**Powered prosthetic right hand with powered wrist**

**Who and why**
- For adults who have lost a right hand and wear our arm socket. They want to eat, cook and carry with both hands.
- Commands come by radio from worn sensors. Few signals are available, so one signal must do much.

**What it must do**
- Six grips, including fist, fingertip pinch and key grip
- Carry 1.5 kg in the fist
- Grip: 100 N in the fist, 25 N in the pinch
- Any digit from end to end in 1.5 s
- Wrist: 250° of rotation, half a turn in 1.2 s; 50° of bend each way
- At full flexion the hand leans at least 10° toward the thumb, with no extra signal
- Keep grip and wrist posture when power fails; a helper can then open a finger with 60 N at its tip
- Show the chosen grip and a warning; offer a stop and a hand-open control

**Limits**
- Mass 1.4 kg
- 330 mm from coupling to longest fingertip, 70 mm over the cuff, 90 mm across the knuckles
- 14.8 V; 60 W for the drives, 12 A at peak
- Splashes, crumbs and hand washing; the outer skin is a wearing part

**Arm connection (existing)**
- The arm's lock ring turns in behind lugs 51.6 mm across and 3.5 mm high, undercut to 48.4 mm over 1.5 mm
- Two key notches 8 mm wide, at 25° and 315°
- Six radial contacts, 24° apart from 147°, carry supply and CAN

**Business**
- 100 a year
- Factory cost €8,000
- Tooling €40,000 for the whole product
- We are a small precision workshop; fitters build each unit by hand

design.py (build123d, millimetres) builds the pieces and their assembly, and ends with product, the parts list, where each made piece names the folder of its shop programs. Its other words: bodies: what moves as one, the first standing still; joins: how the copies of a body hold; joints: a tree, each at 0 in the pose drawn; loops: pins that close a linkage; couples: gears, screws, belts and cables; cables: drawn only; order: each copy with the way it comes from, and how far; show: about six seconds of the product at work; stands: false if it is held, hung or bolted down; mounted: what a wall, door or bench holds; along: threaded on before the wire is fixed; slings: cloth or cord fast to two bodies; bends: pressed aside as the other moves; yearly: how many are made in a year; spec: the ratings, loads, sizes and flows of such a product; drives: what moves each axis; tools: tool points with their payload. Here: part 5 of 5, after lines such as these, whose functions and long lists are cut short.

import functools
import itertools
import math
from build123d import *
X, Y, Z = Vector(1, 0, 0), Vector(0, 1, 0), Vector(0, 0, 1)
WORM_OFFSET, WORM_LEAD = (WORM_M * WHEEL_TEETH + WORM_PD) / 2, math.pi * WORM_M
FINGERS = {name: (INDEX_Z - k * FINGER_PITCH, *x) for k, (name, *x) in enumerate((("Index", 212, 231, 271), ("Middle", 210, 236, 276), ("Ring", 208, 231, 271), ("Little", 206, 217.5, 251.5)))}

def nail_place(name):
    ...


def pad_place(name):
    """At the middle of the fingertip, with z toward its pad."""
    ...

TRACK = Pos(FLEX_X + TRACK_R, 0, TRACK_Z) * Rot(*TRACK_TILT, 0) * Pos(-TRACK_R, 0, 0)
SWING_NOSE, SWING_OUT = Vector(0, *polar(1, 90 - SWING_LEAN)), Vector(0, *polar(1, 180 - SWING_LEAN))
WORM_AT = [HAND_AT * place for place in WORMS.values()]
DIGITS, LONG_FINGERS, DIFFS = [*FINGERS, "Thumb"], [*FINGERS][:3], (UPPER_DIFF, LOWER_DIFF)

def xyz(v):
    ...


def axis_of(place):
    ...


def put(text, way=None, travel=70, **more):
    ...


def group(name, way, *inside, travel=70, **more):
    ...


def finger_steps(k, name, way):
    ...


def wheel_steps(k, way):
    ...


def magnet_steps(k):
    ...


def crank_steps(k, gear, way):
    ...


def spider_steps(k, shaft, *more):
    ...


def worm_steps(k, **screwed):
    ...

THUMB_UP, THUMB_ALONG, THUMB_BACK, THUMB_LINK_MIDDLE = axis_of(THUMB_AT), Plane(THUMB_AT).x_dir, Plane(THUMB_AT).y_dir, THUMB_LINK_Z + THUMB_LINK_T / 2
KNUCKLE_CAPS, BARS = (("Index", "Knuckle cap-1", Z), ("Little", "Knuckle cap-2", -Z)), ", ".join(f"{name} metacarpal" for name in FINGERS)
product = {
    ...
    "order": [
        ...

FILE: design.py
        *group("hand", None, put("Palm frame"), put("Carpus dowel x2", -X), put("Knuckle dowel x4, Pillow dowel", -Y), *worm_steps(1), *worm_steps(2), put("Thrust screw x2", X), put("Swing bush-2", -X, 10), put("Angle sensor-3", X),
               *group("thumb", -X, put("Thumb body"), *worm_steps(4), *wheel_steps(4, -THUMB_BACK), put("Thumb root", THUMB_UP), put("Thumb phalanx", THUMB_ALONG), put("Thumb cap-1", -THUMB_UP), put("Thumb cap-2", THUMB_UP),
                      put("Thumb link", -THUMB_BACK), put("Thumb horn pin", -THUMB_UP), put("Thumb post", -THUMB_UP), *magnet_steps(4),
                      *group("disc", THUMB_UP, put("Thumb disc"), put("Angle sensor-4", -THUMB_UP)), put("Swing shaft", -X), *magnet_steps(3), *wheel_steps(3, -X),
                      *group("thumb tip", THUMB_ALONG, put("Thumb tip"), put("Force sensor", axis_of(pad_place("Thumb"))), put("Nail insert", axis_of(nail_place("Thumb")))),
                      put("Thumb pin", THUMB_UP), put("Thumb cap-3", -THUMB_UP), put("Thumb cap-4", THUMB_UP), put("Thumb tail pin", -THUMB_UP), travel=110),
               *group("carpus", -X, put("Carpus"), put("Swing bush-1", X), put("Cam ball", -X), put("Small bush-3", -SWING_NOSE)), put("Carpus screw x4", -X),
               *worm_steps(3, lead=WORM_LEAD, at=xyz(WORM_AT[2]))[1:],
               *group("fingers", -Y, *finger_steps(4, "Little", None), *crank_steps(4, 3, -Z), *spider_steps(2, "Lower shaft"), *crank_steps(3, 2, Z), *finger_steps(3, "Ring", Z), put("Shaft gear", Z),
                      *spider_steps(1, "Upper shaft", *magnet_steps(2)), *crank_steps(2, 1, Z), *finger_steps(2, "Middle", Z), *wheel_steps(2, Z),
                      *group("pillow", Z, put("Pillow block"), put("Angle sensor-2", Z), put("Pillow bush-1", Z), put("Pillow bush-2", -Z), put("Lead bush", -Y)), *wheel_steps(1, Z), *finger_steps(1, "Index", Z),
                      put("Outer crank-1", Z), *group("index shaft", Z, put("Index shaft"), *magnet_steps(1))),
               put("Knuckle screw x8", -Y), put("Pillow screw x2", -Y), put("Angle sensor-1", Z), put("Long spacer x3", -Y), put("Hand board", -Y), put("Board washer x3", -Y), put("Hand board screw x3", -Y),
               path=[xyz(Y.cross(axis_of(TRACK)) * 5.5), xyz(X * 70)]),
        put("Deviation pin", -Y), put("Wrist cowl-1", Y), put("Wrist cowl-2", -Y), *group("metacarpals", -Y, put("Metacarpal cover"), put("Metacarpal insert", Y), put(BARS, -Y)), put("Metacarpal screw", Y),
        put("Back shell", -Y), put("Back shell screw x2", -Y), put("Palm shell", Y), put("Palm shell screw x2", Y),
        *(put(name, in_place="opened") for name in ("Bellows", "Bellows clamp", "Glove", *(f"{name} boot" for name in FINGERS), *(f"{name} sleeve" for name in DIGITS))),
        *(put(f"{part}-{k}", axis_of(nail_place(name)), 12) for k, name in enumerate(DIGITS, 1) for part in ("Nail", "Nail screw"))],
    "show": [{"move": dict(zip(("wrist rotation", "wrist flexion", "thumb swing", "thumb flexion", "index", "grip"), pose)), "seconds": seconds} for seconds, *pose in (
        (0.9, -60, -30, -42, 40, 0, 0),  # reach, wide open
        (0.5, -60, -30, -42, 34, 30, 30),  # close round a can
        (1.1, 80, 12, -42, 34, 30, 30),  # carry and pour
        (0.4, 80, 12, -42, 36, 15, 0),  # let go
        (0.6, 110, 0, -41, 15.5, 49, 0),  # pinch: the index tip on the thumb's pad
        (0.35, 110, 0, -42, 40, 15, 0),  # open
        (0.9, 110, 0, 0, 0, 15, 30),  # thumb aside
        (0.5, 110, 0, 0, 0, 70, 78),  # fist
        (0.5, 110, 0, -24, -5, 50, 78),  # lateral pinch
        (0.5, 110, 0, 0, 0, 50, 78),
        (0.8, 0, 0, 0, 0, 0, 0))],
    "stands": False, "mounted": ["Coupling-1"],
    "spec": {"grams": 1270, "volts": 14.8, "watts": 60,
             "loads": [{"joint": name, "newton_metres": torque} for name, torque in (("index", 3), ("grip", 3), ("thumb flexion", 3), ("wrist flexion", 4.8), ("wrist rotation", 6))]}}
